**Background**

Hotels, clinics and company lobbies want a receptionist that can come to the visitor. We need a life-size humanoid reception robot on a wheeled pedestal. It drives up to a visitor, speaks, shows information on a touch screen, points, waves and shakes hands. We expect to build 25 a year. It is a mid-priced product: cost matters, but so does the finish.

**Goals**

- Meet a standing adult: 1,500 to 1,900 mm tall, with the middle of the screen 1,100 to 1,500 mm above the floor.
- Turn its face at least 50° to either side.
- Offer a hand about 1,100 mm above the floor and at least 200 mm ahead of its base.
- Hold 0.5 kg in each palm with both arms stretched out level.
- Drive at 0.6 m/s or more.
- Work for 7 hours on a charge, and recharge within 8 hours, by cable or with nobody present.

**Constraints**

- Base no larger than 500 x 500 mm. No wider than 600 mm over the hanging arms.
- No more than 60 kg, so that two people can lift it into a van.
- Dry indoor use on level, hard floors, with hollows and humps of up to 3 mm under the base.
- With both arms out and loaded, it must not tip before it leans 10°.
- Fingers must give way when a visitor pulls at them.
- No joint may wind up its own wiring, even when somebody turns it by hand with the power off.
- One stop button, within a bystander's reach, must cut power to arms and head and brake the wheels while the computers keep running.
- Battery and wiring must be reachable without taking down the upper body.

---

## What the arms and the floor ask

**1. The stretched arm sets the drives.** I allow 0.8 kg for the upper arm, 0.6 for the forearm and 0.3 for the hand. Held level with 0.5 kg in the palm:

- Shoulder: 9.81 x (0.8 x 0.13 + 0.6 x 0.43 + 0.3 x 0.64 + 0.5 x 0.63) = 8.5 N m.
- Elbow: 9.81 x (0.6 x 0.13 + 0.3 x 0.34 + 0.5 x 0.33) = 3.4 N m.
- Wrist bend: 9.81 x (0.3 x 0.08 + 0.5 x 0.07) = 0.6 N m.

**2. Four corner castors keep it upright.** With both arms out, the centre of gravity lies about 450 mm up and 44 mm ahead of the base's middle. Two driven wheels with one castor in front and one behind would need fewer parts. Their diamond of support leaves only 90 mm to its nearest edge, so the robot tips at 11°. Castors on a 388 mm square leave 127 mm, even when they trail inward by 23 mm, and it tips at nearly 16°. A 344 mm square would still give 13°, but with the arms down a push of about 55 N at chest height would tip it; the wider one takes some 64 N. The skirt is then 497 mm square.

**3. The driven wheels are sprung.** Four castors already fix the plane of the base, so a rigid wheel over a 3 mm hollow would hang free. Each hub motor's carrier slides on two 12 mm rods, 10 mm up and 6.5 mm down. A wheel in a hollow with its castors on humps asks 6 mm, which a droop of 5 mm would miss. Two springs of 0.96 N/mm, pressed 34 mm, give 33 N each. With about 33 N of its own weight, each wheel bears on the floor with some 100 N. At a friction of 0.5 the pair pushes with 100 N; speeding up 57 kg at 0.5 m/s² takes 29 N. The castors keep about 360 N. A 170 mm wheel at 470°/s gives 0.70 m/s.

## A spine inside a removable skin

**4. Two square tubes carry the upper body.** A load-bearing column skin would save the mast, but could not come off for service. The rails are 40 x 40 x 3 mm aluminium, bolted to the base plate and steadied at the top plate. A 50 N push at the chest bends them under 2 mm. Steel sleeves keep the bolts from crushing the tube. Two 4 mm chest plates continue the rails up to the shoulders.

**5. The skin follows the size of each piece.** At 25 a year, injection moulds would not pay.

- Torso, head and arm shells: sintered nylon, 2.5 to 3 mm thick. Torso shells are glued at the crease, so each half fits a printer.
- Base covers: 3 mm ABS, vacuum-formed, since they are wide and plain.
- Column: 1.2 mm steel, rolled at two sides.

## Joints that carry load and let leads through

**6. Five joints per arm.** Shoulder pitch and roll, elbow, wrist twist and wrist bend cover pointing, waving and shaking hands. An upper-arm twist would add a drive and a lead loop that none of these needs.

| Joint | Needs, N m | Rated / peak, N m |
|---|---|---|
| Shoulder pitch, roll | 8.5 | 10 / 27 |
| Elbow | 3.4 | 4.5 / 13.5 |
| Wrist twist | 0.3, hand bent 30° | 1.35 / 4.1 |
| Wrist bend | 0.6 | 0.8 / 2.4 |

The elbow's servo would be too weak at the shoulder, so both shoulder axes use a 57 mm hollow actuator.

**7. Bearings, not the pitch actuator, hold the arm.** An arm stretched sideways bends the pitch axis with about 10 N m. A stainless shaft in two 6805 bearings, 13 mm apart, takes this as roughly 800 N on each. A tongue and slot pass only torque from the actuator. At the roll axis, a fork holds the arm between the actuator's output and a 6802 bearing.

**8. Hard stops protect the leads.** An ear on the pitch shaft meets a 5 mm pin at 184° forward and 140° backward. The rear stop lies far beyond the working -40°, so an arm falling from overhead swings out before it strikes, provided that friction takes some 12% of its energy; this has to be measured. Two leads of 3.5 and 4 mm run side by side through the actuator's 10 mm bore, where they only twist; how many swings they last is to be tested. The arm lead has slack in the upper arm for the roll. The neck has its own pin and notch. The wrist twist could be turned on by hand until its lead winds up, so a collar on its shaft has an ear that meets one of two 4 mm pins in the bulkhead, 4° past each end of the 210° of travel. Turned over, the same collar serves the other arm.

**9. The neck turns about a hollow post.** A servo on the axis would block the leads, so it stands 30 mm aside and drives through two equal 30-tooth brass gears. Yaw is ±60°. A second servo nods the head ±15°.

**10. One small linear servo per finger.** Its pin works 6 mm from the knuckle: 40 N x 6 mm gives at least 0.24 N m. A 10 mm stroke turns the first segment 80°, and a crossed steel link curls the tip with it. The servo gives way above 70 N.

## Energy and stopping

**11. A 25.6 V, 24 Ah pack lies low and forward,** opposite the electronics. It holds 614 Wh; at an average of 85 W that lasts 7.2 hours. Charging at 5 A takes about 5 hours, through a socket or two rear docking pads. The stop button on the back has two contacts: one drops the relay that feeds arms and head, the other makes the wheel driver brake.

## Making

- Laser-cut, some bent: base and top plates, deck, trays, chest, fork, link and elbow plates. Holes near bends are drilled afterwards.
- Sawn, and most then drilled or tapped: rails, angles, posts, rods, sleeves.
- Turned: pitch shafts, neck post, housings, hubs. Paired bearing seats are cut in one chucking.
- Milled from aluminium: yokes, carriers, axle caps, link blocks, bulkheads, cradles, wrist stops.
- Sintered nylon: shells, palms, fingers, rings, combs. Visible faces are painted; finger pivots are masked.
- Bought: wheel motors, castors, actuators, servos, bearings, battery, computers, lidar, distance sensors, cameras, screen and speaker.

## Assembly and service

1. Fit castors, floor electronics, mast, sprung wheels and battery to the base plate.
2. Lower the top plate with its lidar over the mast, then deck and column foot.
3. Fit the depth camera, column front and waist ring.
4. Bolt on the chest plates with their pitch drives, then neck and chest electronics. Thread the arm leads before fitting their plugs.
5. Fit the roll drives; close torso and head.
6. Build each arm aside and screw it into its fork.
7. Screw on the column's rear and the base covers.

The column's rear and each base cover come off alone. The battery lifts over its 12 mm tray lip and out forward. Two combs hold the mast leads, so their weight stays off the plugs.

## Check against the brief

- Height: met, 1,700 mm. Screen middle: met, 1,306 mm.
- Face turn: met, 60° each way.
- Handshake: met. With the upper arm 30° forward, the palm is at 1,100 mm, some 238 mm ahead of the base.
- 0.5 kg per hand: met by every arm joint. The fingers' hold on a smooth object is to be tested.
- Speed: met, 0.70 m/s.
- Run time: to be tested. The 7.2 hours leave little for battery ageing, and under 3 W on average for holding the shoulder brakes open. At 85 W, a pack that has lost 4% of its capacity falls short of 7 hours, so a larger pack or a lower draw has to be found.
- Recharge: met by cable, about 5 hours. With nobody present: to be tested; the robot has its pads, but the charging station is still to be designed.
- Base: met, about 498 mm over the screw heads. Width over arms: met, under 560 mm at any wrist twist, with the hands unbent.
- Mass: estimated at 57 kg; to be weighed.
- Uneven floor: met, with 6.5 mm of travel down and 10 mm up. A wheel in a 3 mm hollow with its castors on 3 mm humps asks 6 mm down. The price is that the base can rock by up to 2.2°; whether the spare half millimetre outlasts tyre wear is to be tested.
- Tipping: estimated at nearly 16°; to be tested.
- Yielding fingers: to be tested with visitors.
- Leads safe from winding: met at shoulder pitch and neck yaw by hard stops; to be tested at the other joints, where a lead that comes taut calls for a stop pin too. The wrist twist has hard stops too, but whether its lead's slack lasts to both ends is to be tested.
- Stop button: met, 1,315 mm high; the computers run on from their own converter. Service access: met; for the chest's wiring the head's shells come off first, then the torso's.
- Price: not costed; the parts have to be priced for 25 a year before release.

Trade-offs I accept, save the missing shoulder brakes, the push that tips it and the hidden rear, which stay open:

- No joint has a brake, so the arms sink when power is cut. This need is missed. Both shoulder joints need friction brakes that close at rest and without power, yet slip when somebody pushes the arm away; they cost weight, of which 3 kg are left, and length, for which the width over the arms leaves 20 mm a side. The torque at which they slip, and their place beside the actuators, have to be worked out. How the forearm then sinks is to be tested.
- Some 64 N at chest height tips the robot, even with its arms down and a base that nearly fills its 500 mm. Ballast up to 60 kg would add only about 3 N, and would use up the weight that the shoulder brakes need, so I leave it out. The push it must bear has to be set by the buyer, and tested; much above 64 N, it needs a wider base or more mass than the brief allows.
- The foot of a 1:12 ramp would ask 8 mm of droop, so it must stay on level floors.
- The shells meet edge to edge, with narrow gaps and no seals.
- The column hides the lidar's view to the rear. Two ultrasonic distance sensors in the rear panel, 240 mm apart, look out through the cover, and the navigation computer is to stop the wheels before it backs into anyone; their reach is to be tested.

The model below doesn't have the shoulder brakes yet. They must be in before release.

design.py (build123d, millimetres) builds the pieces and their assembly, and ends with product, the parts list, where each made piece names the folder of its shop programs. Its other words: bodies: what moves as one, the first standing still; joins: how the copies of a body hold; joints: a tree, each at 0 in the pose drawn; stops: copies that meet at the end of a range; loops: pins that close a linkage; couples: gears, screws, belts and cables; rolls: how it runs on the floor; springs: their two ends; cables: drawn only; order: each copy with the way it comes from, and how far; show: about six seconds of the product at work; along: threaded on before the wire is fixed; yearly: how many are made in a year; spec: the ratings, loads, sizes and flows of such a product; drives: what moves each axis; tools: tool points with their payload. Part 1 of 4:

FILE: design.py
import math
from bisect import bisect
from collections import defaultdict
from contextlib import contextmanager
from functools import cache
from itertools import accumulate

from build123d import *


# ---------------------------------------------------------------- outer sizes
WALL = 2.5  # printed shells
SEAM = 0.2  # between two half shells
SPLIT_Y = 3  # where front and rear shells part

# Base
BASE_Y = 15  # the base's middle lies behind the column's
SKIRT_Z, STEP_Z, STEP_TOP, COVER_TOP = 20, 126, 135, 261
COVER_TIERS = [(SKIRT_Z, 497, 48), (STEP_Z, 491, 45), (STEP_TOP, 475, 40), (COVER_TOP - 0.5, 468, 36)]  # height, width, corner
COVER_WALL, COVER_EDGE = 3, 6
COVER_DROPS = 0, 0.4, 0.4, 1  # how far each tier lies lower inside, in walls
COVER_SEAM = 0.6  # the cover parts at its sides
TRIM_T, DECK_T, DECK_W = 6, 3, 474
DECK_Z = COVER_TOP + TRIM_T
DECK_CORNERS = 32, 4  # front, rear
DECK_OVAL = 162, 110
LIDAR_Y, LIDAR_D, LIDAR_TOP = -149, 74, 323
LIDAR_CAP_D, LIDAR_CAP_T = 96, 5
BEZEL_D, BEZEL_EAR_R = 92, 49.5

# Column. Rows are (z, x from, x to, y from, y to, fullness)
COLUMN_W, COLUMN_D, COLUMN_R, COLUMN_T = 242, 152, 60, 1.2
FOOT_TOP = 285
FOOT_ROWS = [(COVER_TOP, -160, 160, -108, 108, 2.02), (268, -159, 159, -107, 107, 2.02), (271, -146, 146, -97, 97, 2.35), (276, -134, 134, -88, 88, 2.8), (FOOT_TOP, -126, 126, -81, 81, 3.2)]
GROOVE = 8  # depth to which the column stands in foot and ring
DEPTH_CAMERA_Z, DEPTH_WINDOW = 757, (82, 17)
RING_Z, RING_T, RING_W, RING_D = 974, 38, 261, 171
RING_TOP = RING_Z + RING_T / 2

# Torso
TORSO_WALL = 3
CREASE_Z, CHEST_TOP = 1197, 1464
CHEST_HALF = 128.5, 94
CHEST_FLAT, CHEST_CROWN, CHEST_BLEND = 76, 70, 4
FACET_Z = 1219  # where the flat front ends in a crescent
BELLY_ROWS = [(RING_TOP + 0.3, -101, 101, -66, 66, 2.6), (1020, -100.5, 100.5, -66, 66, 2.6), (1080, -103.5, 103.5, -71, 71, 2.45), (1140, -112, 112, -81, 81, 2.25), (CREASE_Z, -CHEST_HALF[0], CHEST_HALF[0], -CHEST_HALF[1], CHEST_HALF[1], 2)]
SCREEN_Z, SCREEN_WINDOW = 1305.5, (99, 165)
MICROPHONE_Z, MICROPHONE_D = 1407.5, 12
SPEAKER_Z = 1157
GRILLE = [(22.5, 24, 3.4), (15, 12, 2.6), (7.5, 8, 2.4)]  # radius, holes, their size
TORSO_SCREWS_Z = 1325, 1283, 1243, 1187
NECK_D, COLLAR_D, COLLAR_TOP = 62, 92, 1490

# Head
HEAD_ROWS = [(1483, -32, 32, -66, 14, 2.3, -26), (1492, -39, 39, -70, 30, 2.3, -18), (1510, -52, 52, -76, 52, 2.25, -10), (1534, -64.5, 64.5, -82, 70, 2.2, -5), (1557, -72, 72, -86, 83, 2.2, -2),
             (1580, -77, 77, -88, 91, 2.2, -2), (1604, -78, 78, -89, 95, 2.2, -2), (1624, -76.5, 76.5, -87, 95, 2.2, -2), (1700, -73.5, 73.5, -84, 92, 2.2, -2)]
HEAD_ENDS = (3, "flat"), (60, "dome")
VISOR_Z, VISOR, NOSE = 1610.5, (148, 27), (17, 7)
VISOR_BACK = -27  # where it ends at the temples
MOUTH_Z, MOUTH_D = 1522, 13

# Arms, measured from the middle of the shoulder drum: x outward
SHOULDER_X, SHOULDER_Z = 169, 1411
DRUM_D, DRUM_HALF, CAP_Y, CAP_T = 76, 32, 39, 6
BARREL_D, BARREL_WAIST, BARREL_X = 70, 56, -57
SADDLE_R = 49
ELBOW_Y, ELBOW_Z = -10, -300
WRIST_Y, CUFF_Z, WRIST_Z, PALM_Z = -6, -555, -558, -577
UPPER_ROWS = [(-319, -31, 31, -33, 27, 6, 0), (-300, -32, 32, -33, 28, 6, 0), (-270, -35, 34.5, -34, 30, 5, 0), (-225, -38.5, 36.5, -37, 35, 4, 0), (-180, -42, 39, -40, 39, 3.5, 0),
              (-135, -43.5, 41.5, -43, 43, 3.3, 0), (-90, -40.5, 43, -45, 45, 3.4, 0), (-45, -33, 41, -45.5, 45.5, 3.8, 0), (-14, -29, 36, -45.5, 45.5, 4, 0)]
UPPER_END = (7, "flat")
UPPER_SCREWS_Z = -115, -185, -245
ELBOW_FLAT = 29.5  # half width of the upper arm between the forearm's ears
EAR_R = 32
FORE_ROWS = [(z, -x, x, front, back, n, WRIST_Y) for z, x, front, back, n in [(CUFF_Z, 26.5, -33, 21, 3), (-530, 27, -33, 21, 3), (-495, 28.5, -33, 22, 3), (-450, 34.5, -34.5, 29, 2.8),
             (-405, 40.5, -36, 37, 2.7), (-360, 43, -37, 39, 2.7), (-330, 42.5, -38, 35, 2.8), (-300, 40, -42, 28, 3.3), (-266, 38, -46, 26, 3.6)]]
FORE_END = (3, "flat")
FORE_LIP_Z, FORE_LIP_SLOPE, FORE_SMILE = -327, 0.38, (-341, 46)  # the forearm's front edge, which the bent elbow clears; its lowest point and radius
WRIST_BRACKET_W = 24
POSE = {"left": (3, 17, 1), "right": (5, -2, -2)}  # shoulder roll, wrist twist, wrist bend

# Hands, measured from the top of the palm: x toward its back, y toward the little finger
PALM_ROWS = [(-80, -9.5, 5.5, -38.5, 38.5, 7), (-68, -11, 10, -39, 39, 6), (-52, -12, 16, -40, 40, 5), (-20, -12, 14.5, -39, 39, 5), (0, -12, 13, -28, 28, 4)]
THENAR_ROWS = [(-53, -32, -11, -53, -35, 7), (-40, -32, -9, -58, -33, 7), (-30, -30.5, -6, -60, -29, 6), (-10, -29.5, -4, -60, -22, 6), (1, -29.5, -4, -60, -20, 6)]
FINGER_W, FINGER_T, FINGER_PITCH = 15, 17, 18
KNUCKLE = -2, -73  # x, z
THUMB_ROOT = -21.5, -44, -46
PHALANX = 38
TIPS = {"Finger tip": 44, "Long finger tip": 50, "Short finger tip": 25}

# ---------------------------------------------------------------- inner sizes
PITCH = {2: 0.4, 2.5: 0.45, 3: 0.5, 4: 0.7, 5: 0.8, 6: 1, 8: 1.25}
CLEAR = {2: 2.4, 2.5: 2.9, 3: 3.4, 4: 4.5, 5: 5.5, 6: 6.6, 8: 9}
BEARINGS = {"6805": (25, 37, 7), "6804": (20, 32, 7), "6802": (15, 24, 5), "688": (8, 16, 5)}
CLINCH = {3: (4.2, 6.3, 1.5), 4: (5.4, 7.9, 2)}  # self-clinching nuts: hole, body, height
CABLE_HOLE = 12  # in sheet, for a nylon bush
PRESS = 0.01  # of a bearing on a k5 shaft or in an N7 seat
PIN_PRESS, SLIP = 0.02, 0.03  # of a pin in metal; of a bore that slides on
LEAD = 0.4  # chamfer of bores and shaft ends
PILOT = {2.2: 1.8, 2.9: 2.3, 3.9: 3.1}  # for thread-forming screws in nylon

# Chassis
CASTOR_H, CASTOR_D, CASTOR_TRAIL, CASTOR_PLATE, CASTOR_HOLES, CASTOR_SPAN = 70, 50, 23, 60, 48, 388
PLATE_T, BASE_PLATE_W, TOP_PLATE_T, TOP_PLATE_W, PLATE_R = 4, 464, 4, 452, 30
FLOOR = CASTOR_H + PLATE_T
ROOF = COVER_TOP - TOP_PLATE_T
COVER_RIM = TOP_PLATE_W + 2, TOP_PLATE_W + 2, PLATE_R + 1
COVER_BLOCK, BLOCK_SCREW_Z, BLOCK_HOLES = (26, 28, 16), 6, [(-20, -8), (-20, 8)]
COVER_SCREWS = {"low": (110, FLOOR + BLOCK_SCREW_Z), "high": (16, ROOF - COVER_BLOCK[2] + BLOCK_SCREW_Z)}  # from the seam, height
POST_D, POST_SPAN = 16, (360, 224)
WHEEL_D, WHEEL_W, TRACK, STATOR_D = 170, 50, 340, 105
AXLE_D, AXLE_FLAT, AXLE_L = 16, 6, 65
ROD_D, ROD_X, ROD_SPAN = 12, 126, 90
CARRIER, BUSH_D = (32, 120, 30), 21
CARRIER_Z = WHEEL_D / 2 + AXLE_FLAT
AXLE_CAP, AXLE_CAP_SPAN = (32, 52, 19), 32
BUMP, DROOP = 10, 6.5  # a hollow under the wheel and humps under its castors ask 6; the base can rock by 2.2 degrees at most
SEAT_T = 3
SPRING_D, SPRING_WIRE, SPRING_COILS, SPRING_FREE = 24, 2, 16, 167  # 0.96 N/mm and 33 N each: the wheels grip, and the castors stay down
SPRING_L = ROOF - SEAT_T - CARRIER_Z - CARRIER[2]
STUD_SPAN, STUD_HOLE, STUD_CLEAR, HEAD_ROOM = 384, 6.5, 5, 11.5
BATTERY, BATTERY_Y, TRAY_T, STRAP_W, STRAP_SCREW_X = (200, 120, 150), -128, 1.5, 50, 118
FOAM_T, FOAM_SQUEEZED = 3, 2
TRAY_HALF, TRAY_LIP = BATTERY[1] / 2 + 1 + TRAY_T, 12
TRAY_PATH = [(-TRAY_HALF, TRAY_LIP), (-TRAY_HALF, 0), (TRAY_HALF, 0), (TRAY_HALF, TRAY_LIP)]
SHELF_Y, SHELF_D, SHELF_T, SHELF_H, SHELF_HALF = 140, 116, 2, 66, 118
UNIT_EAR = 10  # bought units are screwed down by 2 mm ears
WHEEL_DRIVER, CONVERTER, NAV_COMPUTER, INERTIAL_UNIT, CLIFF_SENSOR = (97, 96, 31), (58, 90, 28), (100, 96, 45), (30, 26, 14), (14, 16, 10)
SCREEN_COMPUTER, AMPLIFIER, BUS_ADAPTER = (100, 80, 28), (44, 40, 14), (40, 40, 14)
CONVERTER_X, NAV_X, INERTIAL_Y, CLIFF_AT, CLIFF_LEAD = 82, -62, 42, (100, -194), (104, -55)
BOARD_T, BOARD_HOLE, BOARD_LIFT = 1.6, 3.2, 8
POWER_BOARD, POWER_BOARD_X, HUB_BOARD, LIGHT_BOARD = (110, 100), 55, (124, 70), (100, 34)
POWER_PLUGS = {"logic": (-39, -42), "wheels": (-22, -42), "battery": (2, -42), "arms": (24, -42), "servos": (40, -42), "brake": (-49.5, -24), "switch": (-35, 43), "pads": (-12, 43), "charger": (12, 43), "stop": (35, 43)}
HUB_PLUGS = {"servos": (-16, -27), "arms": (0, -27), "logic": (16, -27), "bus": (-33, -27), "computer": (33, -27), "amplifier": (46, -27), "fan": (-46, -27), "yaw": (-12, 22), "light": (0, 22), "nod": (12, 22),
             **{f"{name} {plug}": (-side * x, 22) for name, side in (("left", 1), ("right", -1)) for plug, x in (("pitch", 24), ("roll", 36), ("arm", 48))}}
LIGHT_PLUG = -32, -12
PANEL_Y, PANEL_T, PANEL_Z, PANEL_W = BASE_Y + BASE_PLATE_W / 2, 2, 100, 290
SWITCH_X, PAD_X, PAD_D, PANEL_WINDOW = 72, 25, 26, 30
REAR_SENSOR_X = 120
DOCKING_PAD = [(PAD_D, 0, 4)], []

# Mast and chest frame
RAIL, RAIL_WALL, RAIL_R, RAIL_X, RAIL_Z = 40, 3, 4, 50, (83, 1130)
SLEEVE_D, SLEEVE_WALL, SLEEVE_HOLE = 14, 2.5, 14.5
MAST_FOOT = 160, 100  # four M8
GUSSET_T, GUSSET_BOLTS_Z = 4, (110, 180)
GUSSET_PATH = [(RAIL_X - RAIL / 2 - GUSSET_T, 126), (RAIL_X - RAIL / 2 - GUSSET_T, 0), (95, 0)]
ANGLE, ANGLE_T, ANGLE_HOLE = 25, 3, 15
ANGLE_LEVELS = ROOF + TOP_PLATE_T, RING_TOP
MAST_LEADS, MAST_LEAD_Y = {"logic": (-17, 5), "network": (-9, 5), "arms": (-1, 6), "servos": (8, 6), "stop": (17, 4)}, 12  # x, diameter
COMB_SCREW_X = 24.5
SPIGOT, COLUMN_SCREW_X = 14, 40
DEPTH_CAMERA, DEPTH_CAMERA_HOLES, CAMERA_BRACKET_X = (90, 25, 25), 45, 56
FRAME_X, FRAME_T, FRAME_HALF, FRAME_BOLTS_Z = RAIL_X + RAIL / 2, 4, 38, (1050, 1110)
STANDOFF_L, SIDE_SCREW_Y = 40, -5
CHEST_TRAY_Y, CHEST_TRAY_T, CHEST_TRAY_Z = 8, 2, (1160, 1350)
CHEST_TRAY_PATH = [(-FRAME_X, CHEST_TRAY_Y + 25), (-FRAME_X, CHEST_TRAY_Y), (FRAME_X, CHEST_TRAY_Y), (FRAME_X, CHEST_TRAY_Y + 25)]
COMPUTER_Z, HUB_Z, AMPLIFIER_X = 1298, 1205, -26
SCREEN, SCREEN_SEAT_Y = (107, 173, 9), -62
SPEAKER_W, SPEAKER_HOLES, SPEAKER_Y = 52, 42, -68
MICROPHONE_Y, CAMERA_Y, LIGHT_Y, LIGHT_Z = -64, -54, -52, 1621
STOP_Z, FAN_Z, FAN, FAN_HOLES = 1315, 1250, (40, 10), 32

# Shoulder drives: round actuator, and the bearing unit of the pitch axis along its own z
ACTUATOR_D, ACTUATOR_L, ACTUATOR_BORE, OUTPUT_D, OUTPUT_H = 57, 52, 10, 33, 5
ACTUATOR_FRONT, ACTUATOR_REAR, OUTPUT_HOLES = 50, 38, 26  # circles of four M3
HOUSING_X = FRAME_X + FRAME_T
PITCH_HOUSING = [(58, 0, 46)], [(42, 0, 24), (34, 24, 26), (37, 26, 46)]
PITCH_SPACER = [(36.9, 0, 6)], [(32, 0, 6)]
PITCH_SHAFT = [(25 + PRESS, 9, 24.7), (23.9, 24.7, 26), (25 + PRESS, 26, 46), (28, 46, 51.5), (52, 51.5, 57.5), (19.95, 57.5, 59.5)], [(14, 9, 59.5)]
PITCH_FLANGE_D, STOP_EAR_W, STOP_EAR_ROOT = 42, 10, 3
PITCH_PIN_D, PITCH_PIN_L, PITCH_PIN_DEPTH, PITCH_PIN_R, PITCH_PIN_ANGLE = 5, 20, 12, 24, 22  # the stop pin; its angle counts from straight down
DOG = [(33, 1, 5), (24, 5, 15)], [(12, 1, 15)]
TONGUE, SLOT_END = 10, 16
RETAINER_T, YOKE_HOLES, YOKE_PILOT = 2, 24, 20
YOKE_WEB, YOKE_HALF, YOKE_HEEL, YOKE_TOE, YOKE_RIB_Y = (-37.5, -29.5), 18, (20, 35), 30, 18
DRUM_ROOM = 29  # the drum's end walls begin here
YOKE_LEG = ACTUATOR_L - DRUM_ROOM, DRUM_ROOM
FORK_T, FORK_D = 5, 73
FORK_Y = CAP_Y - FORK_T
LINK_BLOCK, LINK_BLOCK_Z, FORK_SCREWS = (44, 2 * FORK_Y, 18), -58, (12.5, -45)
CLIP_R, CLIP_W, CLIP_T, CLIP_BARB, CAP_FLOOR = 26, 16, 1.25, 0.7, 1.5
LINK_T, LINK_SCREWS = 3, (12, -51)

# Bus servos: width, nose, tail, thickness, horn, horn height, horn circle, horn screw
ELBOW_SERVO = 33.5, 13.75, 44.75, 44, 26, 3.5, 20, 2.5
SMALL_SERVO = 28.5, 11.25, 35.25, 34, 20.5, 3, 16, 2
MINI_SERVO = 20, 9.5, 30.5, 26, 16, 3, 12, 2
HORN_SPACER = [(26, 0, 4.5)], [(8, 0, 4.5)]
ELBOW_PLATE_T, ELBOW_PLATE_X, TWIST_PLATE_T, TWIST_Z = 3, 33, 6, -388
FORE_ROD_D, FORE_ROD_X = 8, 17.5
BULKHEAD, BULKHEAD_Z = (43, 26, 16), -506
FORE_SCREWS = (-13, -360), (-14, -498)
WRIST_SHAFT_D, WRIST_SHAFT_Z, WRIST_PINS_Z, WRIST_PIN_D = 8, (-523, -394), (-516, -400, -485), 2.5  # pins of cradle, hub and stop
WRIST_STOP_D, WRIST_STOP_H, WRIST_STOP_EAR, WRIST_STOP_LEAN = 14, 8, (12, 6), 15  # the ear leans from straight back by the middle of the travel
WRIST_STOP_R, WRIST_STOP_ANGLE, WRIST_STOP_DEPTH = 10, 41, 6  # the bulkhead's stop pins; their angle counts from straight ahead
WRIST_HUB = [(20.5, 0, 3), (12, 3, 15)], [(WRIST_SHAFT_D + SLIP, 0, 15)]
WRIST_BRACKET_T, WRIST_FLANGE = 2, 18  # four M3 on this circle
WRIST_FORK = MINI_SERVO[3] / 2 + MINI_SERVO[5] + WRIST_BRACKET_T
WRIST_BRACKET_PATH = [(-WRIST_FORK, WRIST_BRACKET_W / 2), (-WRIST_FORK, PALM_Z - WRIST_Z), (WRIST_FORK, PALM_Z - WRIST_Z), (WRIST_FORK, WRIST_BRACKET_W / 2)]

# Finger linkage, about the knuckle
PIN_D, PIN_HOLE, PIVOT_D, EYE_D = 2, 1.95, 2.3, 2.1  # pivots in nylon, eyes in steel
CRANK_R, CRANK_ANGLE = 6, 40
ROD_LINE, STROKE, CURL = 6, 10, 80
FINGER_SERVO = (-6, 12), (-5, 5), (13, 43)
FINGER_LINK_T, LINK_SLOT, TIP_TONGUE = 1.5, 2.8, 8
KNURLED_PINS, KNURL, KNUCKLE_ROD_Y = {"Knuckle rod": 76, "Thumb pin": 20, "Finger pin": 14}, 2, -37.5  # knurled at the outer end, which bites into the nylon
THUMB_PIN_X = 10, 10, 12  # how deep each goes, from the thumb
LID_X, PALM_LEAD_Y = 10.2, 21.5

# Neck
NECK_SHELF_Z, NECK_SHELF_T, NECK_SHELF_Y = 1381, 2.5, (-43, 66)
NECK_SHELF_PATH = [(FRAME_X, -23), (FRAME_X, 0), (-FRAME_X, 0), (-FRAME_X, -23)]
NECK_PILLAR_L, NECK_PILLAR_SPAN, NECK_PLATE_T = 60, (84, 70), 3
NECK_Z = NECK_SHELF_Z + NECK_PILLAR_L + NECK_PLATE_T
NECK_HOUSING = [(46, 0, 34)], [(29.5, 0, 6), (32, 6, 34)]
NECK_SPACER = [(31.9, 0, 14)], [(27, 0, 14)]
NECK_POST = [(19.95, -26, -8), (20 + PRESS, -8, 4.7), (19, 4.7, 6), (20 + PRESS, 6, 34), (23, 34, 40), (46, 40, 45)], [(12, -26, 45)]
NECK_RETAINER_T, STOP_PIN_D, STOP_PIN_R, YAW = 3, 4, 19, 60
MODULE, TEETH, GEAR_W, BACKLASH = 1, 30, 8, 0.1
NECK_GEAR = [(32, 0, GEAR_W), (27, GEAR_W, 16)], [(20, 0, 16)]
NECK_PINION = [(32, 0, GEAR_W)], [(8, 0, GEAR_W)]
POST_FLAT, POST_FLAT_W, SET_SCREW_Z, YAW_LEAD = 9.4, 6, 12, (26, 55)
NOD_Z, NOD, NECK_SHEET = 1516, 15, 2
HOLDER_PATH = [(-16.25, 35), (-16.25, 0), (16.25, 0), (16.25, 35)]
HEAD_BRACKET_PATH = [(-22, 12), (-22, -34), (22, -34), (22, 12)]

# Drives: rated and peak torque in N m, and degrees a second. A bus servo is rated at a third of its stall torque
ACTUATOR_RATING, ELBOW_RATING, WRIST_RATING, SMALL_SERVO_TORQUE = (10, 27, 60), (4.5, 13.5, 90), (0.8, 2.4, 120), (1.35, 4.1)

# ---------------------------------------------------------------- features
ADD, CUT, KEEP = Mode.ADD, Mode.SUBTRACT, Mode.INTERSECT
LOW = (Align.CENTER, Align.CENTER, Align.MIN)
FAR = 400
ALL = (-FAR, FAR)


def cos(degrees):
    return math.cos(math.radians(degrees))


def sin(degrees):
    return math.sin(math.radians(degrees))


def grid(dx, dy, x=0, y=0):
    """Four points, dx by dy apart."""
    return [(x + i * dx / 2, y + j * dy / 2) for i in (-1, 1) for j in (-1, 1)]


def pair(x, y=0):
    return [(-x, y), (x, y)]


def polar(d, count, start=45, x=0, y=0):
    return [(x + d / 2 * cos(start + k * 360 / count), y + d / 2 * sin(start + k * 360 / count)) for k in range(count)]


def spot(axis, point, level):
    """A point in space from its level along an axis and its two other coordinates, in the order x, y, z."""
    a, b = point
    return {"x": (level, a, b), "y": (a, level, b), "z": (a, b, level)}[axis]


def both(half, middle=0):
    return middle - half, middle + half


def unit(axis, sign=1):
    return spot(axis, (0, 0), sign)


def block(x, y, z, mode=ADD):
    """A box between three pairs of coordinates."""
    with Locations((sum(x) / 2, sum(y) / 2, sum(z) / 2)):
        Box(abs(x[1] - x[0]), abs(y[1] - y[0]), abs(z[1] - z[0]), mode=mode)


def bosses(d, points, span, axis="z", mode=ADD):
    """Cylinders along an axis, between two levels."""
    with Locations(*[Plane(spot(axis, p, min(span)), z_dir=unit(axis)).location for p in points]):
        Cylinder(d / 2, abs(span[1] - span[0]), align=LOW, mode=mode)


def holes(d, points, span=ALL, axis="z"):
    bosses(d, points, span, axis, CUT)


def taps(m, points, level, depth, axis="z", out=1):
    """Blind threads in the face at that level, which looks toward out, drilled three pitches deeper."""
    holes(m, points, (level, level - out * depth), axis)
    holes(m - PITCH[m], points, (level, level - out * (depth + 3 * PITCH[m])), axis)


def pin_seats(d, points, level, depth):
    """Blind reamed holes in the top face at that level, drilled 1 deeper."""
    drill, floor = round(d - 0.2, 1), level - depth - 1
    holes(d, points, (level - depth, level))
    holes(drill, points, (floor, level))
    with Locations(*[Plane((*p, floor), z_dir=unit("z", -1)).location for p in points]):
        Cone(drill / 2, 0, 0.3 * drill, align=LOW, mode=CUT)


def countersinks(m, points, level, axis="z", out=1):
    """Seats for ISO 10642 heads in the face at that level, which looks toward out."""
    with Locations(*[Plane(spot(axis, p, level), z_dir=unit(axis, -out)).location for p in points]):
        Cone(1.12 * m, m / 2, 0.62 * m, align=LOW, mode=CUT)


def lead_ins(d, points, level, axis="z", out=1):
    """Chamfers the mouths of bores in the face at that level."""
    with Locations(*[Plane(spot(axis, p, level), z_dir=unit(axis, -out)).location for p in points]):
        Cone(d / 2 + LEAD, d / 2, LEAD, align=LOW, mode=CUT)


def outline(points, radius=0):
    """A polygon; a third number at a corner, or else radius, rounds it."""
    with BuildSketch() as sketch:
        with BuildLine():
            Polyline(*[p[:2] for p in points], close=True)
        make_face()
        for p in points:
            if r := p[2] if len(p) > 2 else radius:
                fillet(sketch.vertices().sort_by_distance((*p[:2], 0))[0], r)
    return sketch.sketch


def prism(sketch, span, axis="z", mode=ADD):
    """Extrudes a sketch, drawn in the two other coordinates, along an axis."""
    plane = {"x": Plane.YZ.offset(min(span)), "y": Plane.XZ.offset(-min(span)), "z": Plane.XY.offset(min(span))}[axis]
    extrude(plane * sketch, amount=abs(span[1] - span[0]), dir=unit(axis), mode=mode)


def rounded_box(w, d, r, x=0, y=0):
    with BuildSketch() as sketch:
        with Locations((x, y)):
            RectangleRounded(w, d, r)
    return sketch.sketch


def slot(length, width, x=0, y=0, angle=0):
    with BuildSketch() as sketch:
        with Locations((x, y)):
            SlotOverall(length, width, rotation=angle)
    return sketch.sketch


def contour(steps, lead):
    """(radius, z) along a row of (diameter, z from, z to), with lead-ins at both ends: lead is negative in a bore."""
    points = [(d / 2, z) for d, *span in steps for z in span]
    (r0, z0), (r1, z1) = points[0], points[-1]
    return [(r0 - lead, z0), (r0, z0 + abs(lead)), *points[1:-1], (r1, z1 - abs(lead)), (r1 - lead, z1)] if lead else points


def turned(outside, bore=(), lead=LEAD):
    """Revolves a turned piece about z."""
    inner = contour(bore, -lead) if bore else [(0, outside[0][1]), (0, outside[-1][2])]
    revolve(Plane.XZ * outline(contour(outside, lead) + inner[::-1]), Axis.Z)


def folded(path, t):
    """Section of a sheet of thickness t that lies on the left of a path, bent with an inner radius of t."""
    points = [Vector(p) for p in path]
    ways = [(b - a).normalized() for a, b in zip(points, points[1:])]
    lefts = [Vector(-w.Y, w.X) * t for w in ways]
    turns = [a.cross(b).Z for a, b in zip(ways, ways[1:])]
    near = zip(points, [0, *(2 * t if k > 0 else t for k in turns), 0])
    far = zip([p + n for p, n in zip(points, [lefts[0], *(a + b for a, b in zip(lefts, lefts[1:])), lefts[-1]])], [0, *(t if k > 0 else 2 * t for k in turns), 0])
    return outline([(p.X, p.Y, r) for p, r in [*near, *list(far)[::-1]]])


def hat(half, height, foot):
    return [(-half - foot, 0), (-half, 0), (-half, height), (half, height), (half, 0), (half + foot, 0)]


def ear_holes(size, x=0, y=0):
    w, d, _ = size
    return grid(w - 16, d + UNIT_EAR, x, y) if w > 50 else [(x, y + k * (d + UNIT_EAR) / 2) for k in (-1, 1)]


def board_holes(size, x=0, y=0):
    return grid(size[0] - 8, size[1] - 8, x, y)


def moved(points, x=0, y=0):
    return [(a + x, b + y) for a, b in points]


def mirrored(piece, plane=Plane.YZ):
    with BuildPart() as other:
        add(mirror(piece, plane, mode=Mode.PRIVATE))
    return other.part


# ---------------------------------------------------------------- lofted bodies
def oval(z, x0, x1, y0, y1, n, mid):
    """A level section, widest at y = mid. n: 2 an ellipse, 3 full, 6 nearly square."""
    x, half, edges = (x0 + x1) / 2, (x1 - x0) / 2, []
    for deep in (y1 - mid, y0 - mid):
        turns = [k * math.pi / 200 for k in range(201)]
        fine = [Vector(x + half * math.copysign(abs(math.cos(t)) ** (2 / n), math.cos(t)), mid + deep * (math.sin(t) ** (2 / n) if 0 < k < 200 else 0), z) for k, t in enumerate(turns)]
        run = [0, *accumulate((b - a).length for a, b in zip(fine, fine[1:]))]
        spots = [(bisect(run, s := run[-1] * k / 12) - 1, s) for k in range(1, 12)]
        points = [fine[0], *(fine[i] + (fine[i + 1] - fine[i]) * ((s - run[i]) / (run[i + 1] - run[i])) for i, s in spots), fine[-1]]
        ways = [Vector(0, way * deep, 0).normalized() * (run[-1] / 12) for way in (1, -1)]
        edges.append(Edge.make_spline(points, ways, parameters=list(range(13)), scale=False))
    return Wire(edges)


def closing(row, depth, how):
    """Rows that close an end over depth, as a dome or flat with an edge of that radius."""
    z, x0, x1, y0, y1, n, mid = row
    x, out = (x0 + x1) / 2, []
    for f in (0.12, 0.2, 0.3, 0.4, 0.5, 0.6, 0.7, 0.8, 0.87, 0.93, 0.97, 0.99, 1):
        k, edge = (f, 0) if how == "dome" else (1, abs(depth) * (1 - f))
        out.append((z + depth * (1 - math.sqrt(1 - f * f)), x + (x0 - x) * k + edge, x + (x1 - x) * k - edge, mid + (y0 - mid) * k + edge, mid + (y1 - mid) * k - edge, n, mid))
    return out


def even(rows):
    """Rows at even steps, on curves that pass through the given ones and never overshoot them."""
    steps = [math.hypot(b[0] - a[0], max(abs(v - u) for u, v in zip(a[1:5], b[1:5]))) for a, b in zip(rows, rows[1:])]
    rates = [[(v - u) / h for u, v in zip(a, b)] for a, b, h in zip(rows, rows[1:], steps)]
    slopes = [rates[0], *([2 * p * q / (p + q) if p * q > 0 else 0 for p, q in zip(a, b)] for a, b in zip(rates, rates[1:])), rates[-1]]
    out, count = [], min(max(round(sum(steps) / 10), 12), 32)
    for i in range(count):
        s, k = i * sum(steps) / (count - 1), 0
        while k < len(steps) - 1 and s > steps[k]:
            s, k = s - steps[k], k + 1
        t, h = s / steps[k], steps[k]
        out.append([(1 + 2 * t) * (1 - t) ** 2 * a + t * (1 - t) ** 2 * h * p + t * t * (3 - 2 * t) * b + t * t * (t - 1) * h * q for a, b, p, q in zip(rows[k], rows[k + 1], slopes[k], slopes[k + 1])])
    return out


def laid(rows, wall=0, bottom=None, top=None):
    rows = [(*r[:6], r[6] if len(r) > 6 else (r[3] + r[4]) / 2) for r in rows]
    if wall:
        near = [(rows[max(k - 1, 0)], rows[min(k + 1, len(rows) - 1)]) for k in range(len(rows))]
        rows = [(r[0], *(r[i] + wall * math.hypot(1, (b[i] - a[i]) / (b[0] - a[0])) * (1 if i % 2 else -1) for i in range(1, 5)), *r[5:]) for r, (a, b) in zip(rows, near)]
    for way, how in ((1, bottom), (-1, top)):
        first, *rest = rows[::way]
        first = (first[0] + way * (wall if how else -bool(wall)), *first[1:])
        rows = ((closing(first, way * max(how[0] - wall, 1), how[1]) if how else [first]) + rest)[::way]
    return even(rows)


def body(rows, wall=0, bottom=None, top=None):
    """A smooth upright solid through rows; with wall, the room inside it. bottom, top: (depth, "dome" or "flat") closes that end."""
    return Solid.make_loft([oval(*r) for r in laid(rows, wall, bottom, top)])


def flank(rows, y, z, side):
    """The x of a lofted body's side at y, z."""
    a, b = next((a, b) for a, b in zip(laid(rows), laid(rows)[1:]) if a[0] <= z <= b[0])
    _, x0, x1, y0, y1, n, mid = (u + (v - u) * (z - a[0]) / (b[0] - a[0]) for u, v in zip(a, b))
    return (x0 + x1) / 2 + side * (x1 - x0) / 2 * (1 - abs((y - mid) / ((y1 if y > mid else y0) - mid)) ** n) ** (1 / n)


# ---------------------------------------------------------------- outer forms
def cover_form(wall=0, tiers=COVER_TIERS):
    with BuildPart() as form:
        loft([Plane.XY.offset(z - wall * drop) * rounded_box(w - 2 * wall, w - 2 * wall, r - wall) for (z, w, r), drop in zip(tiers, COVER_DROPS)], ruled=True)
        _, shoulder, corner, top = form.edges().filter_by(Plane.XY).group_by(Axis.Z)
        fillet(shoulder + top, COVER_EDGE - wall)
        fillet(form.edges().filter_by(Plane.XY).filter_by_position(Axis.Z, corner[0].center().Z - 0.01, corner[0].center().Z + 0.01), COVER_WALL + wall)
    return form.part


def cover_side(z, wall=0):
    """The x of the cover's side at a height, outside or inside."""
    tiers = [(level - wall * drop, w / 2 - wall) for (level, w, _), drop in zip(COVER_TIERS, COVER_DROPS)]
    (z0, x0), (z1, x1) = tiers[:2] if z < STEP_Z else tiers[2:]
    return x0 + (x1 - x0) * (z - z0) / (z1 - z0)


COVER_NORMAL = Vector(1, 0, cover_side(0) - cover_side(1)).normalized()


def column_section(grow=0):
    return rounded_box(COLUMN_W + 2 * grow, COLUMN_D + 2 * grow, COLUMN_R + grow)


def ring_form():
    with BuildPart() as form:
        prism(rounded_box(RING_W, RING_D, COLUMN_R + (RING_W - COLUMN_W) / 2), (RING_Z - RING_T / 2, RING_TOP))
        fillet(form.edges().filter_by(Plane.XY), RING_T / 2 - 1)
    return form.part


@cache
def chest_form(wall=0):
    """An oval, flattened front and back, that arches over to the collar."""
    flat, top, bulge = CHEST_FLAT - wall, CHEST_TOP - wall, CHEST_HALF[1] + 2
    side = [(bulge, CREASE_Z - 1), (bulge, CREASE_Z + 1 - 1.5 * wall), (flat, FACET_Z - wall / 2, 3), (flat, top, CHEST_CROWN - wall)]
    if wall:
        side[:2] = [(bulge - 1.5 * wall + 2, CREASE_Z - 1)]
    with BuildPart() as form:
        with BuildSketch(Plane.XY.offset(CREASE_Z - bool(wall))):
            Ellipse(CHEST_HALF[0] - wall, CHEST_HALF[1] - wall)
        extrude(amount=FAR)
        prism(outline(side + [(-y, *rest) for y, *rest in side[::-1]]), ALL, "x", KEEP)
        if not wall:
            fillet([e for e in form.edges() if e.bounding_box().max.Z > FACET_Z + 10 and e.bounding_box().size.X < CHEST_FLAT and abs(e.center().Y) > 1 or e.center().Z > top - 0.1 and abs(e.center().X) > CHEST_FLAT], CHEST_BLEND)
    return form.part


def collar_form():
    with BuildPart() as form:
        with BuildSketch(Plane.XZ):
            with BuildLine():
                Polyline((NECK_D / 2, COLLAR_TOP - 10), (NECK_D / 2, COLLAR_TOP), (0, COLLAR_TOP), (0, CHEST_TOP - 18), (COLLAR_D / 2, CHEST_TOP - 18), (COLLAR_D / 2, CHEST_TOP - 3))
                TangentArc((NECK_D / 2, COLLAR_TOP - 10), (COLLAR_D / 2, CHEST_TOP - 3), tangent=(0, -1))
            make_face()
        revolve(axis=Axis.Z)
    return form.part


def shoulder_form():
    """The drum, and the barrel that leads to it from the chest."""
    neck = -DRUM_D / 2 + 2
    with BuildPart() as form:
        with BuildSketch():
            with BuildLine():
                Polyline((neck + 14, BARREL_WAIST / 2 - 2), (neck + 14, 0), (BARREL_X, 0), (BARREL_X, BARREL_D / 2), (neck, BARREL_D / 2))
                RadiusArc((neck, BARREL_D / 2), (neck + 14, BARREL_WAIST / 2 - 2), -16)
            make_face()
        revolve(axis=Axis.X)
        bosses(DRUM_D, [(0, 0)], (-DRUM_HALF, DRUM_HALF), "y")
    return form.part


def elbow_recess(flat, r):
    """Cuts the flats on which the forearm's ears and fork swing."""
    with BuildSketch() as sweep_of_ears:
        with Locations((ELBOW_Y, ELBOW_Z), (ELBOW_Y - 60, ELBOW_Z + 26), (ELBOW_Y, ELBOW_Z - 60), (ELBOW_Y + 60, ELBOW_Z - 26)):
            Circle(r)
        make_hull()
    for side in (-1, 1):
        prism(sweep_of_ears.sketch, (side * flat, side * DRUM_D), "x", CUT)


def saddle():
    """Cuts the top of the upper arm to the drum and its caps."""
    holes(DRUM_D + 2, [(0, 0)], axis="y")
    for side in (-1, 1):
        holes(2 * SADDLE_R, [(0, 0)], (side * (DRUM_HALF - 4), side * FAR), "y")
        holes(9.6, pair(*FORK_SCREWS), (side * FORK_Y, side * FAR), "y")
    block((-FAR, -12), ALL, (-SADDLE_R + 8, 0), CUT)


def ears():
    """Cuts the top of the forearm to two ears."""
    lip = lambda y: (y, FORE_LIP_Z + FORE_LIP_SLOPE * (y - ELBOW_Y))
    with BuildSketch() as side:
        add(outline([lip(-60), lip(ELBOW_Y - 15), (ELBOW_Y - 22, ELBOW_Z - 10), (ELBOW_Y + EAR_R - 2, ELBOW_Z + 8), (32, ELBOW_Z - 28), (60, ELBOW_Z - 28), (60, CUFF_Z - 9), (-60, CUFF_Z - 9)]))
        with Locations((ELBOW_Y + 3, ELBOW_Z + 5)):
            Circle(EAR_R - 5)
    prism(side.sketch, ALL, "x", KEEP)
    holes(2 * FORE_SMILE[1], [(0, sum(FORE_SMILE))], (-FAR, ELBOW_Y - 12), "y")
    prism(outline([lip(-60), lip(ELBOW_Y), (ELBOW_Y + 42, ELBOW_Z - 29), (60, ELBOW_Z - 29), (60, 0), (-60, 0)]), (-ELBOW_FLAT - 2, ELBOW_FLAT + 2), "x", CUT)


def visor_outline(play=0):
    with BuildSketch() as window:
        add(slot(VISOR[0] - 2 * play, VISOR[1] - 2 * play, y=VISOR_Z))
        low = VISOR_Z - VISOR[1] / 2 + play
        add(outline([(-NOSE[0] / 2 - 1, low - 1), (NOSE[0] / 2 + 1, low - 1), (0, low + NOSE[1] + 1, 2)]), mode=CUT)
    return window.sketch


# ---------------------------------------------------------------- patterns that two pieces share
CASTORS = grid(CASTOR_SPAN, CASTOR_SPAN, y=BASE_Y)
CASTOR_SCREWS = [p for c in CASTORS for p in grid(CASTOR_HOLES, CASTOR_HOLES, *c)]
POSTS = grid(*POST_SPAN, y=BASE_Y)
RODS = grid(2 * ROD_X, ROD_SPAN, y=BASE_Y)
STUDS = grid(STUD_SPAN, STUD_SPAN, y=BASE_Y)
STRAP_PATH = hat(BATTERY[0] / 2 + 1, BATTERY[2] + FOAM_SQUEEZED, 27)
STRAP_SCREWS = grid(2 * STRAP_SCREW_X, STRAP_W / 2)
SHELF_PATH = hat(SHELF_HALF, SHELF_H, 19)
SHELF_SCREWS = grid(2 * SHELF_HALF + 26, 48, y=-22)
FLOOR_UNITS = [("Wheel driver", WHEEL_DRIVER, (0, SHELF_Y)), *(("Converter", CONVERTER, p) for p in pair(CONVERTER_X, SHELF_Y))]
TRAY_UNITS = [("Screen computer", SCREEN_COMPUTER, (0, COMPUTER_Z)), ("Amplifier", AMPLIFIER, (AMPLIFIER_X, HUB_Z)), ("Bus adapter", BUS_ADAPTER, (-AMPLIFIER_X, HUB_Z))]
PANEL_SCREWS = pair(50, PANEL_Y - 13)
LIDAR_SCREWS = polar(56, 4, y=LIDAR_Y)
BLOCK_SCREWS = {level: [(side * (cover_side(z, COVER_WALL) + dx), at + dy) for side in (-1, 1) for at in both(y, BASE_Y) for dx, dy in BLOCK_HOLES] for level, (y, z) in COVER_SCREWS.items()}
BEZEL_SCREWS = polar(2 * BEZEL_EAR_R, 4, y=LIDAR_Y)
FOOT_SCREWS = grid(216, 36)
ANGLE_SCREWS = grid(50, RAIL + 2 * ANGLE_HOLE)
RAIL_BOLTS = [(8, GUSSET_BOLTS_Z, "x", -1), (6, FRAME_BOLTS_Z, "x", 1), (5, [z + ANGLE_HOLE for z in ANGLE_LEVELS], "y", -1)]  # thread, heights, and the side of the sleeves
MAST_OPENING = 2 * FRAME_X + 0.6, RAIL + 0.6
FOOT_OPENING = 190, 110, 20
TRAY_SCREWS = [(CHEST_TRAY_Y + 15, z) for z in (CHEST_TRAY_Z[0] + 15, CHEST_TRAY_Z[1] - 15)]
NECK_SHELF_SCREWS = pair(18, NECK_SHELF_Z - 14)
SCREEN_SCREWS = grid(120, 130, y=SCREEN_Z)
MICROPHONE_SCREWS = pair(13, MICROPHONE_Z)
FAN_SCREWS = grid(FAN_HOLES, FAN_HOLES, y=FAN_Z)[::3]
NECK_SCREWS = [(19.5 * cos(a), 19.5 * sin(a)) for a in (5, 90, 175)]
HOLDER_SCREWS = grid(24, 12)
FACE_SCREWS = grid(18, 16, y=60)
HEAD_SCREWS = pair(63, 1612) + pair(52, 1548)
CAMERA_SCREWS = grid(28, 28, y=MOUTH_Z)
LIGHT_SCREWS = pair(30, 11)
ELBOW_SERVO_HOLES = grid(24, 18, y=31)
SMALL_SERVO_HOLES = grid(22, 32, y=8)
NOD_SERVO_HOLES = grid(8, 20, x=-1)  # in its sides: along the tail, along the shaft
MINI_SERVO_HOLES = [(23, -5.5), (23, 5.5)]
TWIST_PLATE_SCREWS = [(y, TWIST_Z - TWIST_PLATE_T / 2) for y in both(11, WRIST_Y)]
PITCH_PIN_HOLES = dict(zip(("left", "right"), pair(PITCH_PIN_R * sin(PITCH_PIN_ANGLE), -PITCH_PIN_R * cos(PITCH_PIN_ANGLE))))
WRIST_STOPS = pair(WRIST_STOP_R * sin(WRIST_STOP_ANGLE), -WRIST_STOP_R * cos(WRIST_STOP_ANGLE))
DRUM_SCREWS = {"drive": polar(ACTUATOR_FRONT, 2), "idler": pair(24)}
LID_SCREWS = pair(FINGER_PITCH, -45)
FINGERS_Y = [(k - 1.5) * FINGER_PITCH for k in range(4)]
ANCHOR = -CRANK_R * cos(CRANK_ANGLE), CRANK_R * sin(CRANK_ANGLE)  # the link's pin in the palm
TIP_CRANK = CRANK_R * cos(CRANK_ANGLE), CRANK_R * sin(CRANK_ANGLE)  # and in the tip, from the middle joint
TAIL_PIN = sum(FINGER_SERVO[0]) / 2, FINGER_SERVO[2][1] - 3
THUMB_PINS = [(-x, z) for x, z in ((0, 0), ANCHOR, TAIL_PIN)]
FINGER_LINK_L = math.hypot(TIP_CRANK[0] - ANCHOR[0], PHALANX)
COLUMN_Z = FOOT_TOP - GROOVE, RING_Z - GROOVE
COLUMN_REAR_Z = FOOT_TOP, RING_Z - RING_T / 2 + 3.5
COLUMN_SCREWS = [pair(COLUMN_SCREW_X, z) for z in (COLUMN_REAR_Z[0] + SPIGOT / 2, COLUMN_REAR_Z[1] - SPIGOT / 2)]
COLUMN_PATH = [(-COLUMN_W / 2, -SEAM / 2), (-COLUMN_W / 2, -COLUMN_D / 2), (COLUMN_W / 2, -COLUMN_D / 2), (COLUMN_W / 2, -SEAM / 2)]


def lap(side, y, z, inner, skin, sunk=False):
    """A side screw that clamps the front shell and a tab of the rear shell to the frame: (y, z, frame's face, tab's face, seat of the head)."""
    return y, z, side * inner, side * round(abs(skin) - 4.4 - sunk * (abs(skin) - inner > 8), 1), side * round(abs(skin) - (2.2 if sunk else 0.8), 1)


LINK_X = LINK_BLOCK[0] / 2 + LINK_T
CHEST_LAPS = [lap(s, SIDE_SCREW_Y, z, HOUSING_X + STANDOFF_L, CHEST_HALF[0]) for s in (-1, 1) for z in TORSO_SCREWS_Z if z > CREASE_Z]
BELLY_LAPS = [lap(s, SIDE_SCREW_Y, z, HOUSING_X + STANDOFF_L, flank(BELLY_ROWS, SIDE_SCREW_Y, z, s) - s / 2) for s in (-1, 1) for z in TORSO_SCREWS_Z if z < CREASE_Z]
UPPER_LAPS = [lap(s, SIDE_SCREW_Y, z, LINK_X, flank(UPPER_ROWS, SIDE_SCREW_Y, z, s), s > 0) for s, levels in ((-1, UPPER_SCREWS_Z), (1, UPPER_SCREWS_Z[::2])) for z in levels]
FORE_LAPS = [lap(s, y, z, inner, flank(FORE_ROWS, y, z, s), True) for s in (-1, 1) for (y, z), inner in zip(FORE_SCREWS, (ELBOW_PLATE_X, BULKHEAD[0] / 2))]
LAP_H = 12


def lugs(laps, split):
    """Leaves the lugs for the side screws standing in a shell's room."""
    for y, z, inner, _, _ in laps:
        block((inner, math.copysign(FAR, inner)), (y - 5.5, split + 9), both(LAP_H / 2, z), CUT)


def lap_holes(laps):
    for y, z, inner, _, seat in laps:
        holes(6.4, [(y, z)], (seat, seat + math.copysign(4, seat)), "x")
        holes(CLEAR[3], [(y, z)], (inner - math.copysign(1, inner), seat), "x")


def half_shell(shell, front, split, laps=()):
    """What lies before or behind the parting; the rear half takes the tabs."""
    with BuildPart() as behind:
        block(ALL, (split + (-SEAM if front else SEAM) / 2, FAR), (-4 * FAR, 5 * FAR))
        for y, z, inner, tab, _ in laps:
            play = SEAM if front else 0
            block((inner - math.copysign(0.5, inner), tab), (y - 5.5 - play - 0.1, split + 1), both(LAP_H / 2 + 0.1 + play, z))
    with BuildPart() as half:
        add(shell)
        add(behind.part, mode=CUT if front else KEEP)
    return half.part


# ---------------------------------------------------------------- chassis
def make_base_plate():
    with BuildPart() as plate:
        prism(rounded_box(BASE_PLATE_W, BASE_PLATE_W, PLATE_R, y=BASE_Y), (0, PLATE_T))
        for side in (-1, 1):  # notches for the wheels and their axle caps
            prism(rounded_box(160, WHEEL_D + 10, 4, side * (TRACK / 2 - WHEEL_W / 2 + 77), BASE_Y), ALL, mode=CUT)
            prism(rounded_box(80, AXLE_CAP[1] + 6, 4, side * (ROD_X + 18), BASE_Y), ALL, mode=CUT)
        holes(CLEAR[8], grid(*MAST_FOOT))
        holes(CABLE_HOLE, pair(*CLIFF_LEAD))
        holes(CLEAR[6], POSTS + RODS + CASTOR_SCREWS)
        holes(4, moved(STRAP_SCREWS, y=BATTERY_Y) + BLOCK_SCREWS["low"])
        holes(4, moved(SHELF_SCREWS, y=SHELF_Y) + PANEL_SCREWS + [p for _, size, at in FLOOR_UNITS for p in ear_holes(size, *at)])
        holes(3, ear_holes(INERTIAL_UNIT, y=INERTIAL_Y) + [p for at in pair(*CLIFF_AT) for p in ear_holes(CLIFF_SENSOR, *at)])
    return plate.part


def make_top_plate():
    with BuildPart() as plate:
        prism(rounded_box(TOP_PLATE_W, TOP_PLATE_W, PLATE_R, y=BASE_Y), (0, TOP_PLATE_T))
        prism(rounded_box(*MAST_OPENING, 2), ALL, mode=CUT)
        holes(CLEAR[6], POSTS + RODS)
        holes(CLEAR[3], LIDAR_SCREWS)
        holes(STUD_CLEAR, STUDS)
        holes(14, [(0, LIDAR_Y + 16)])  # for the lidar's plug
        holes(4, FOOT_SCREWS + ANGLE_SCREWS + BLOCK_SCREWS["high"])
        holes(3, BEZEL_SCREWS)
    return plate.part


def pillar(d, length, m, depth):
    with BuildPart() as bar:
        Cylinder(d / 2, length, align=LOW)
        taps(m, [(0, 0)], length, depth)
        taps(m, [(0, 0)], 0, depth, out=-1)
    return bar.part


def make_post():
    return pillar(POST_D, ROOF - FLOOR, 6, 15)


def make_guide_rod():
    return pillar(ROD_D, ROOF - FLOOR, 6, 15)


def make_wheel_carrier():
    w, length, h = CARRIER
    with BuildPart() as carrier:
        prism(rounded_box(w, length, 8), (0, h))
        holes(BUSH_D + SLIP, [(0, y) for y in both(ROD_SPAN / 2)])
        lead_ins(BUSH_D + SLIP, [(0, y) for y in both(ROD_SPAN / 2)], h)
        taps(8, [(0, y) for y in both(AXLE_CAP_SPAN / 2)], 0, 16, out=-1)
    return carrier.part


def make_axle_cap():
    """Draws the axle's flat against the carrier; it stands 0.3 clear of it."""
    w, length, h = AXLE_CAP
    with BuildPart() as cap:
        prism(rounded_box(length, h, 2, y=AXLE_FLAT - 0.3 - h / 2), both(w / 2), "x")
        prism(slot(2 * AXLE_D, AXLE_D, y=AXLE_D / 2, angle=90), ALL, "x", CUT)
        holes(CLEAR[8], [(0, y) for y in both(AXLE_CAP_SPAN / 2)])
    return cap.part


def make_wheel_spring():
    with BuildPart() as spring:
        Cylinder(SPRING_D / 2, SPRING_L, align=LOW)
        holes(SPRING_D - 2 * SPRING_WIRE, [(0, 0)])
    return spring.part


def make_spring_seat():
    """Guides the spring, and stops the wheel at the top of its travel."""
    with BuildPart() as seat:
        turned([(18, BUMP, SPRING_L), (28, SPRING_L, SPRING_L + SEAT_T)], [(ROD_D + 0.5, BUMP, SPRING_L + SEAT_T)], 0.6)
    return seat.part


def make_droop_collar():
    """Stops the wheel at the bottom of its travel."""
    span = 0, CARRIER_Z - FLOOR - DROOP
    with BuildPart() as collar:
        turned([(26, *span)], [(ROD_D + 0.5, *span)], 0.6)
    return collar.part


def make_cover_block():
    """Its face follows the cover's draft; its origin is the mouth of the insert."""
    deep, wide, high = COVER_BLOCK
    low, top = -BLOCK_SCREW_Z, high - BLOCK_SCREW_Z
    face = lambda z: (-z * COVER_NORMAL.Z / COVER_NORMAL.X, z)
    with BuildPart() as seat:
        prism(outline([(-deep, low), face(low), face(top - 4), (-5, top), (-deep, top)]), both(wide / 2), "y")
        holes(CLEAR[4], BLOCK_HOLES)
        with Locations(Plane((0, 0, 0), z_dir=COVER_NORMAL).location):
            Cylinder(2.5, 20, mode=CUT)  # M4 insert
    return seat.part


def make_cable_bush():
    with BuildPart() as bush:
        turned([(CABLE_HOLE - 0.3, -PLATE_T, 0), (CABLE_HOLE + 3, 0, 1.2)], [(CABLE_HOLE - 2.2, -PLATE_T, 1.2)], 0.3)
    return bush.part


def make_battery_foam():
    with BuildPart() as foam:
        prism(rounded_box(BATTERY[0] - 20, STRAP_W - 4, 2), (0, FOAM_T))
    return foam.part


def make_battery_tray():
    with BuildPart() as tray:
        prism(folded(TRAY_PATH, TRAY_T), both(STRAP_PATH[-1][0]), "x")
        holes(CLEAR[4], STRAP_SCREWS)
    return tray.part

def make_battery_strap():
    with BuildPart() as strap:
        prism(folded(STRAP_PATH, TRAY_T), both(STRAP_W / 2), "y")
        holes(CLEAR[4], STRAP_SCREWS)
    return strap.part


def make_electronics_shelf():
    with BuildPart() as shelf:
        prism(folded(SHELF_PATH, SHELF_T), both(SHELF_D / 2), "y")
        holes(CLEAR[4], SHELF_SCREWS)
        holes(CLINCH[4][0], ear_holes(NAV_COMPUTER, NAV_X))
        holes(CLINCH[3][0], board_holes(POWER_BOARD, POWER_BOARD_X))
        holes(30, pair(28, SHELF_H / 2), axis="x")  # air for the converters
    return shelf.part


def make_rear_panel():
    with BuildPart() as panel:
        block(both(PANEL_W / 2), (PANEL_Y - PANEL_T, PANEL_Y), (FLOOR, PANEL_Z + 22))
        block(both(PANEL_W / 2), (PANEL_Y - 22, PANEL_Y), (FLOOR, FLOOR + 4))
        for x in (-PANEL_W / 2 + 1.5, 0, PANEL_W / 2 - 1.5):
            prism(outline([(PANEL_Y - 22, FLOOR), (PANEL_Y - 22, FLOOR + 6), (PANEL_Y - PANEL_T - 2, PANEL_Z + 22), (PANEL_Y, PANEL_Z + 22), (PANEL_Y, FLOOR)]), both(1.5, x), "x")
        bosses(PAD_D, pair(PAD_X, PANEL_Z), (PANEL_Y, PANEL_Y + 6), "y")
        holes(CLEAR[4], pair(PAD_X, PANEL_Z), axis="y")
        holes(20, [(-SWITCH_X, PANEL_Z)], axis="y")  # round rocker switch
        holes(16.2, [(SWITCH_X, PANEL_Z)], axis="y")  # GX16 socket
        holes(18, pair(REAR_SENSOR_X, PANEL_Z), axis="y")  # distance sensors
        holes(CLEAR[4], PANEL_SCREWS)
    return panel.part


def make_docking_pad():
    with BuildPart() as pad:
        turned(*DOCKING_PAD)
        holes(CLEAR[4], [(0, 0)])
        countersinks(4, [(0, 0)], DOCKING_PAD[0][0][2])
    return pad.part


def circuit_board(size, points):
    with BuildPart() as board:
        block(both(size[0] / 2), both(size[1] / 2), (0, BOARD_T))
        holes(BOARD_HOLE, points)
    return board.part


def make_power_board():
    return circuit_board(POWER_BOARD, board_holes(POWER_BOARD))


def make_hub_board():
    return circuit_board(HUB_BOARD, board_holes(HUB_BOARD))


def make_light_board():
    return circuit_board(LIGHT_BOARD, LIGHT_SCREWS)


# ---------------------------------------------------------------- base covers
def cover_screws(way):
    """Places on the outside of the front (-1) or rear (1) half, in line with the blocks' inserts."""
    seats = [Vector(cover_side(z, COVER_WALL), way * y, z) + COVER_NORMAL * (cover_side(z) - cover_side(z, COVER_WALL)) for y, z in COVER_SCREWS.values()]
    return [Plane((side * x, y, z), z_dir=(side * COVER_NORMAL.X, 0, COVER_NORMAL.Z)).location for side in (-1, 1) for x, y, z in seats]


def cover_half(way):
    """Slides out from under the deck once its four screws are out."""
    with BuildPart() as cover:
        add(cover_form())
        add(cover_form(COVER_WALL), mode=CUT)
        block(ALL, (way * COVER_SEAM / 2, -way * FAR), ALL, CUT)
        prism(rounded_box(*COVER_RIM), (ROOF - 4, FAR), mode=CUT)  # the top plate stands in its rim
        with Locations(*cover_screws(way)):
            Cylinder(CLEAR[4] / 2, 4 * COVER_WALL, mode=CUT)
        if way > 0:
            holes(PANEL_WINDOW, pair(SWITCH_X, PANEL_Z) + pair(PAD_X, PANEL_Z) + pair(REAR_SENSOR_X, PANEL_Z), (0, FAR), "y")  # switch, socket, docking pads and distance sensors
    return cover.part


def make_base_cover_front():
    return cover_half(-1)


def make_base_cover_rear():
    return cover_half(1)


def deck_oval():
    with BuildSketch() as opening:
        with BuildLine():  # four arcs
            a, b = DECK_OVAL
            corner = [(k * a * cos(38), j * b * sin(38)) for k, j in ((1, -1), (1, 1), (-1, 1), (-1, -1))]
            for k, middle in enumerate([(a, 0), (0, b), (-a, 0), (0, -b)]):
                ThreePointArc(corner[k], middle, corner[(k + 1) % 4])
        make_face()
    return opening.sketch


def make_deck():
    half, (front, rear) = DECK_W / 2, DECK_CORNERS
    with BuildPart() as deck:
        prism(outline([(-half, BASE_Y - half, front), (half, BASE_Y - half, front), (half, BASE_Y + half, rear), (-half, BASE_Y + half, rear)]), (0, DECK_T))
        prism(deck_oval(), ALL, mode=CUT)
        holes(BEZEL_D + 3, [(0, LIDAR_Y)])
        holes(11, BEZEL_SCREWS[2:])
        block(both(BEZEL_EAR_R * cos(45) + 5.5), (LIDAR_Y + 20, 0), ALL, CUT)
    return deck.part


def make_deck_trim():
    with BuildPart() as trim:
        prism(rounded_box(DECK_W - 4, DECK_W - 4, DECK_CORNERS[0], y=BASE_Y), (0, TRIM_T))
        prism(deck_oval(), ALL, mode=CUT)
        holes(LIDAR_D + 8, [(0, LIDAR_Y)])
        prism(rounded_box(290, 70, 10, y=BASE_Y + 150), ALL, mode=CUT)
        holes(STUD_HOLE, STUDS + BLOCK_SCREWS["high"])
        holes(HEAD_ROOM, POSTS)
        holes(CLEAR[3], BEZEL_SCREWS)
    return trim.part


def make_lidar_bezel():
    with BuildPart() as bezel:
        turned([(BEZEL_D, 0, DECK_T + 1.5)], [(LIDAR_D + 2, 0, 1.5), (BEZEL_D - 7, 1.5, DECK_T + 1.5)], 0.5)
        bosses(9, moved(BEZEL_SCREWS, y=-LIDAR_Y), (0, DECK_T))
        holes(CLEAR[3], moved(BEZEL_SCREWS, y=-LIDAR_Y))
        countersinks(3, moved(BEZEL_SCREWS, y=-LIDAR_Y), DECK_T)
    return bezel.part


def make_lidar_cap():
    with BuildPart() as cap:
        Cylinder(LIDAR_CAP_D / 2, LIDAR_CAP_T, align=LOW)
        fillet(cap.edges().group_by(Axis.Z)[-1], 1.5)
        holes(LIDAR_D + 0.4, [(0, 0)], (0, 2))
    return cap.part


# ---------------------------------------------------------------- mast and column
def make_mast_rail():
    with BuildPart() as rail:
        prism(rounded_box(RAIL, RAIL, RAIL_R), RAIL_Z)
        prism(rounded_box(RAIL - 2 * RAIL_WALL, RAIL - 2 * RAIL_WALL, RAIL_R - RAIL_WALL), RAIL_Z, mode=CUT)
        for m, levels, axis, out in RAIL_BOLTS:
            holes(CLEAR[m], [(0, z) for z in levels], axis=axis)
            holes(SLEEVE_HOLE, [(0, z) for z in levels], (0, out * RAIL), axis)
        holes(3, [(CAMERA_BRACKET_X - RAIL_X, DEPTH_CAMERA_Z)], axis="y")
    return rail.part


def make_rail_sleeve():  # keeps a bolt from crushing the rail
    with BuildPart() as tube:
        Cylinder(SLEEVE_D / 2, RAIL - RAIL_WALL, align=LOW)
        holes(SLEEVE_D - 2 * SLEEVE_WALL, [(0, 0)])
    return tube.part


def make_gusset():
    foot, top = MAST_FOOT[1] / 2 + 14, GUSSET_PATH[0][1]
    with BuildPart() as gusset:
        prism(folded(GUSSET_PATH, GUSSET_T), both(foot), "y")
        prism(outline([(-foot, -1), (foot, -1), (foot, 26), (RAIL / 2, top, 6), (-RAIL / 2, top, 6), (-foot, 26)]), ALL, "x", KEEP)
        holes(CLEAR[8], grid(*MAST_FOOT)[2:])
        holes(CLEAR[8], [(0, z - FLOOR) for z in GUSSET_BOLTS_Z], axis="x")
    return gusset.part
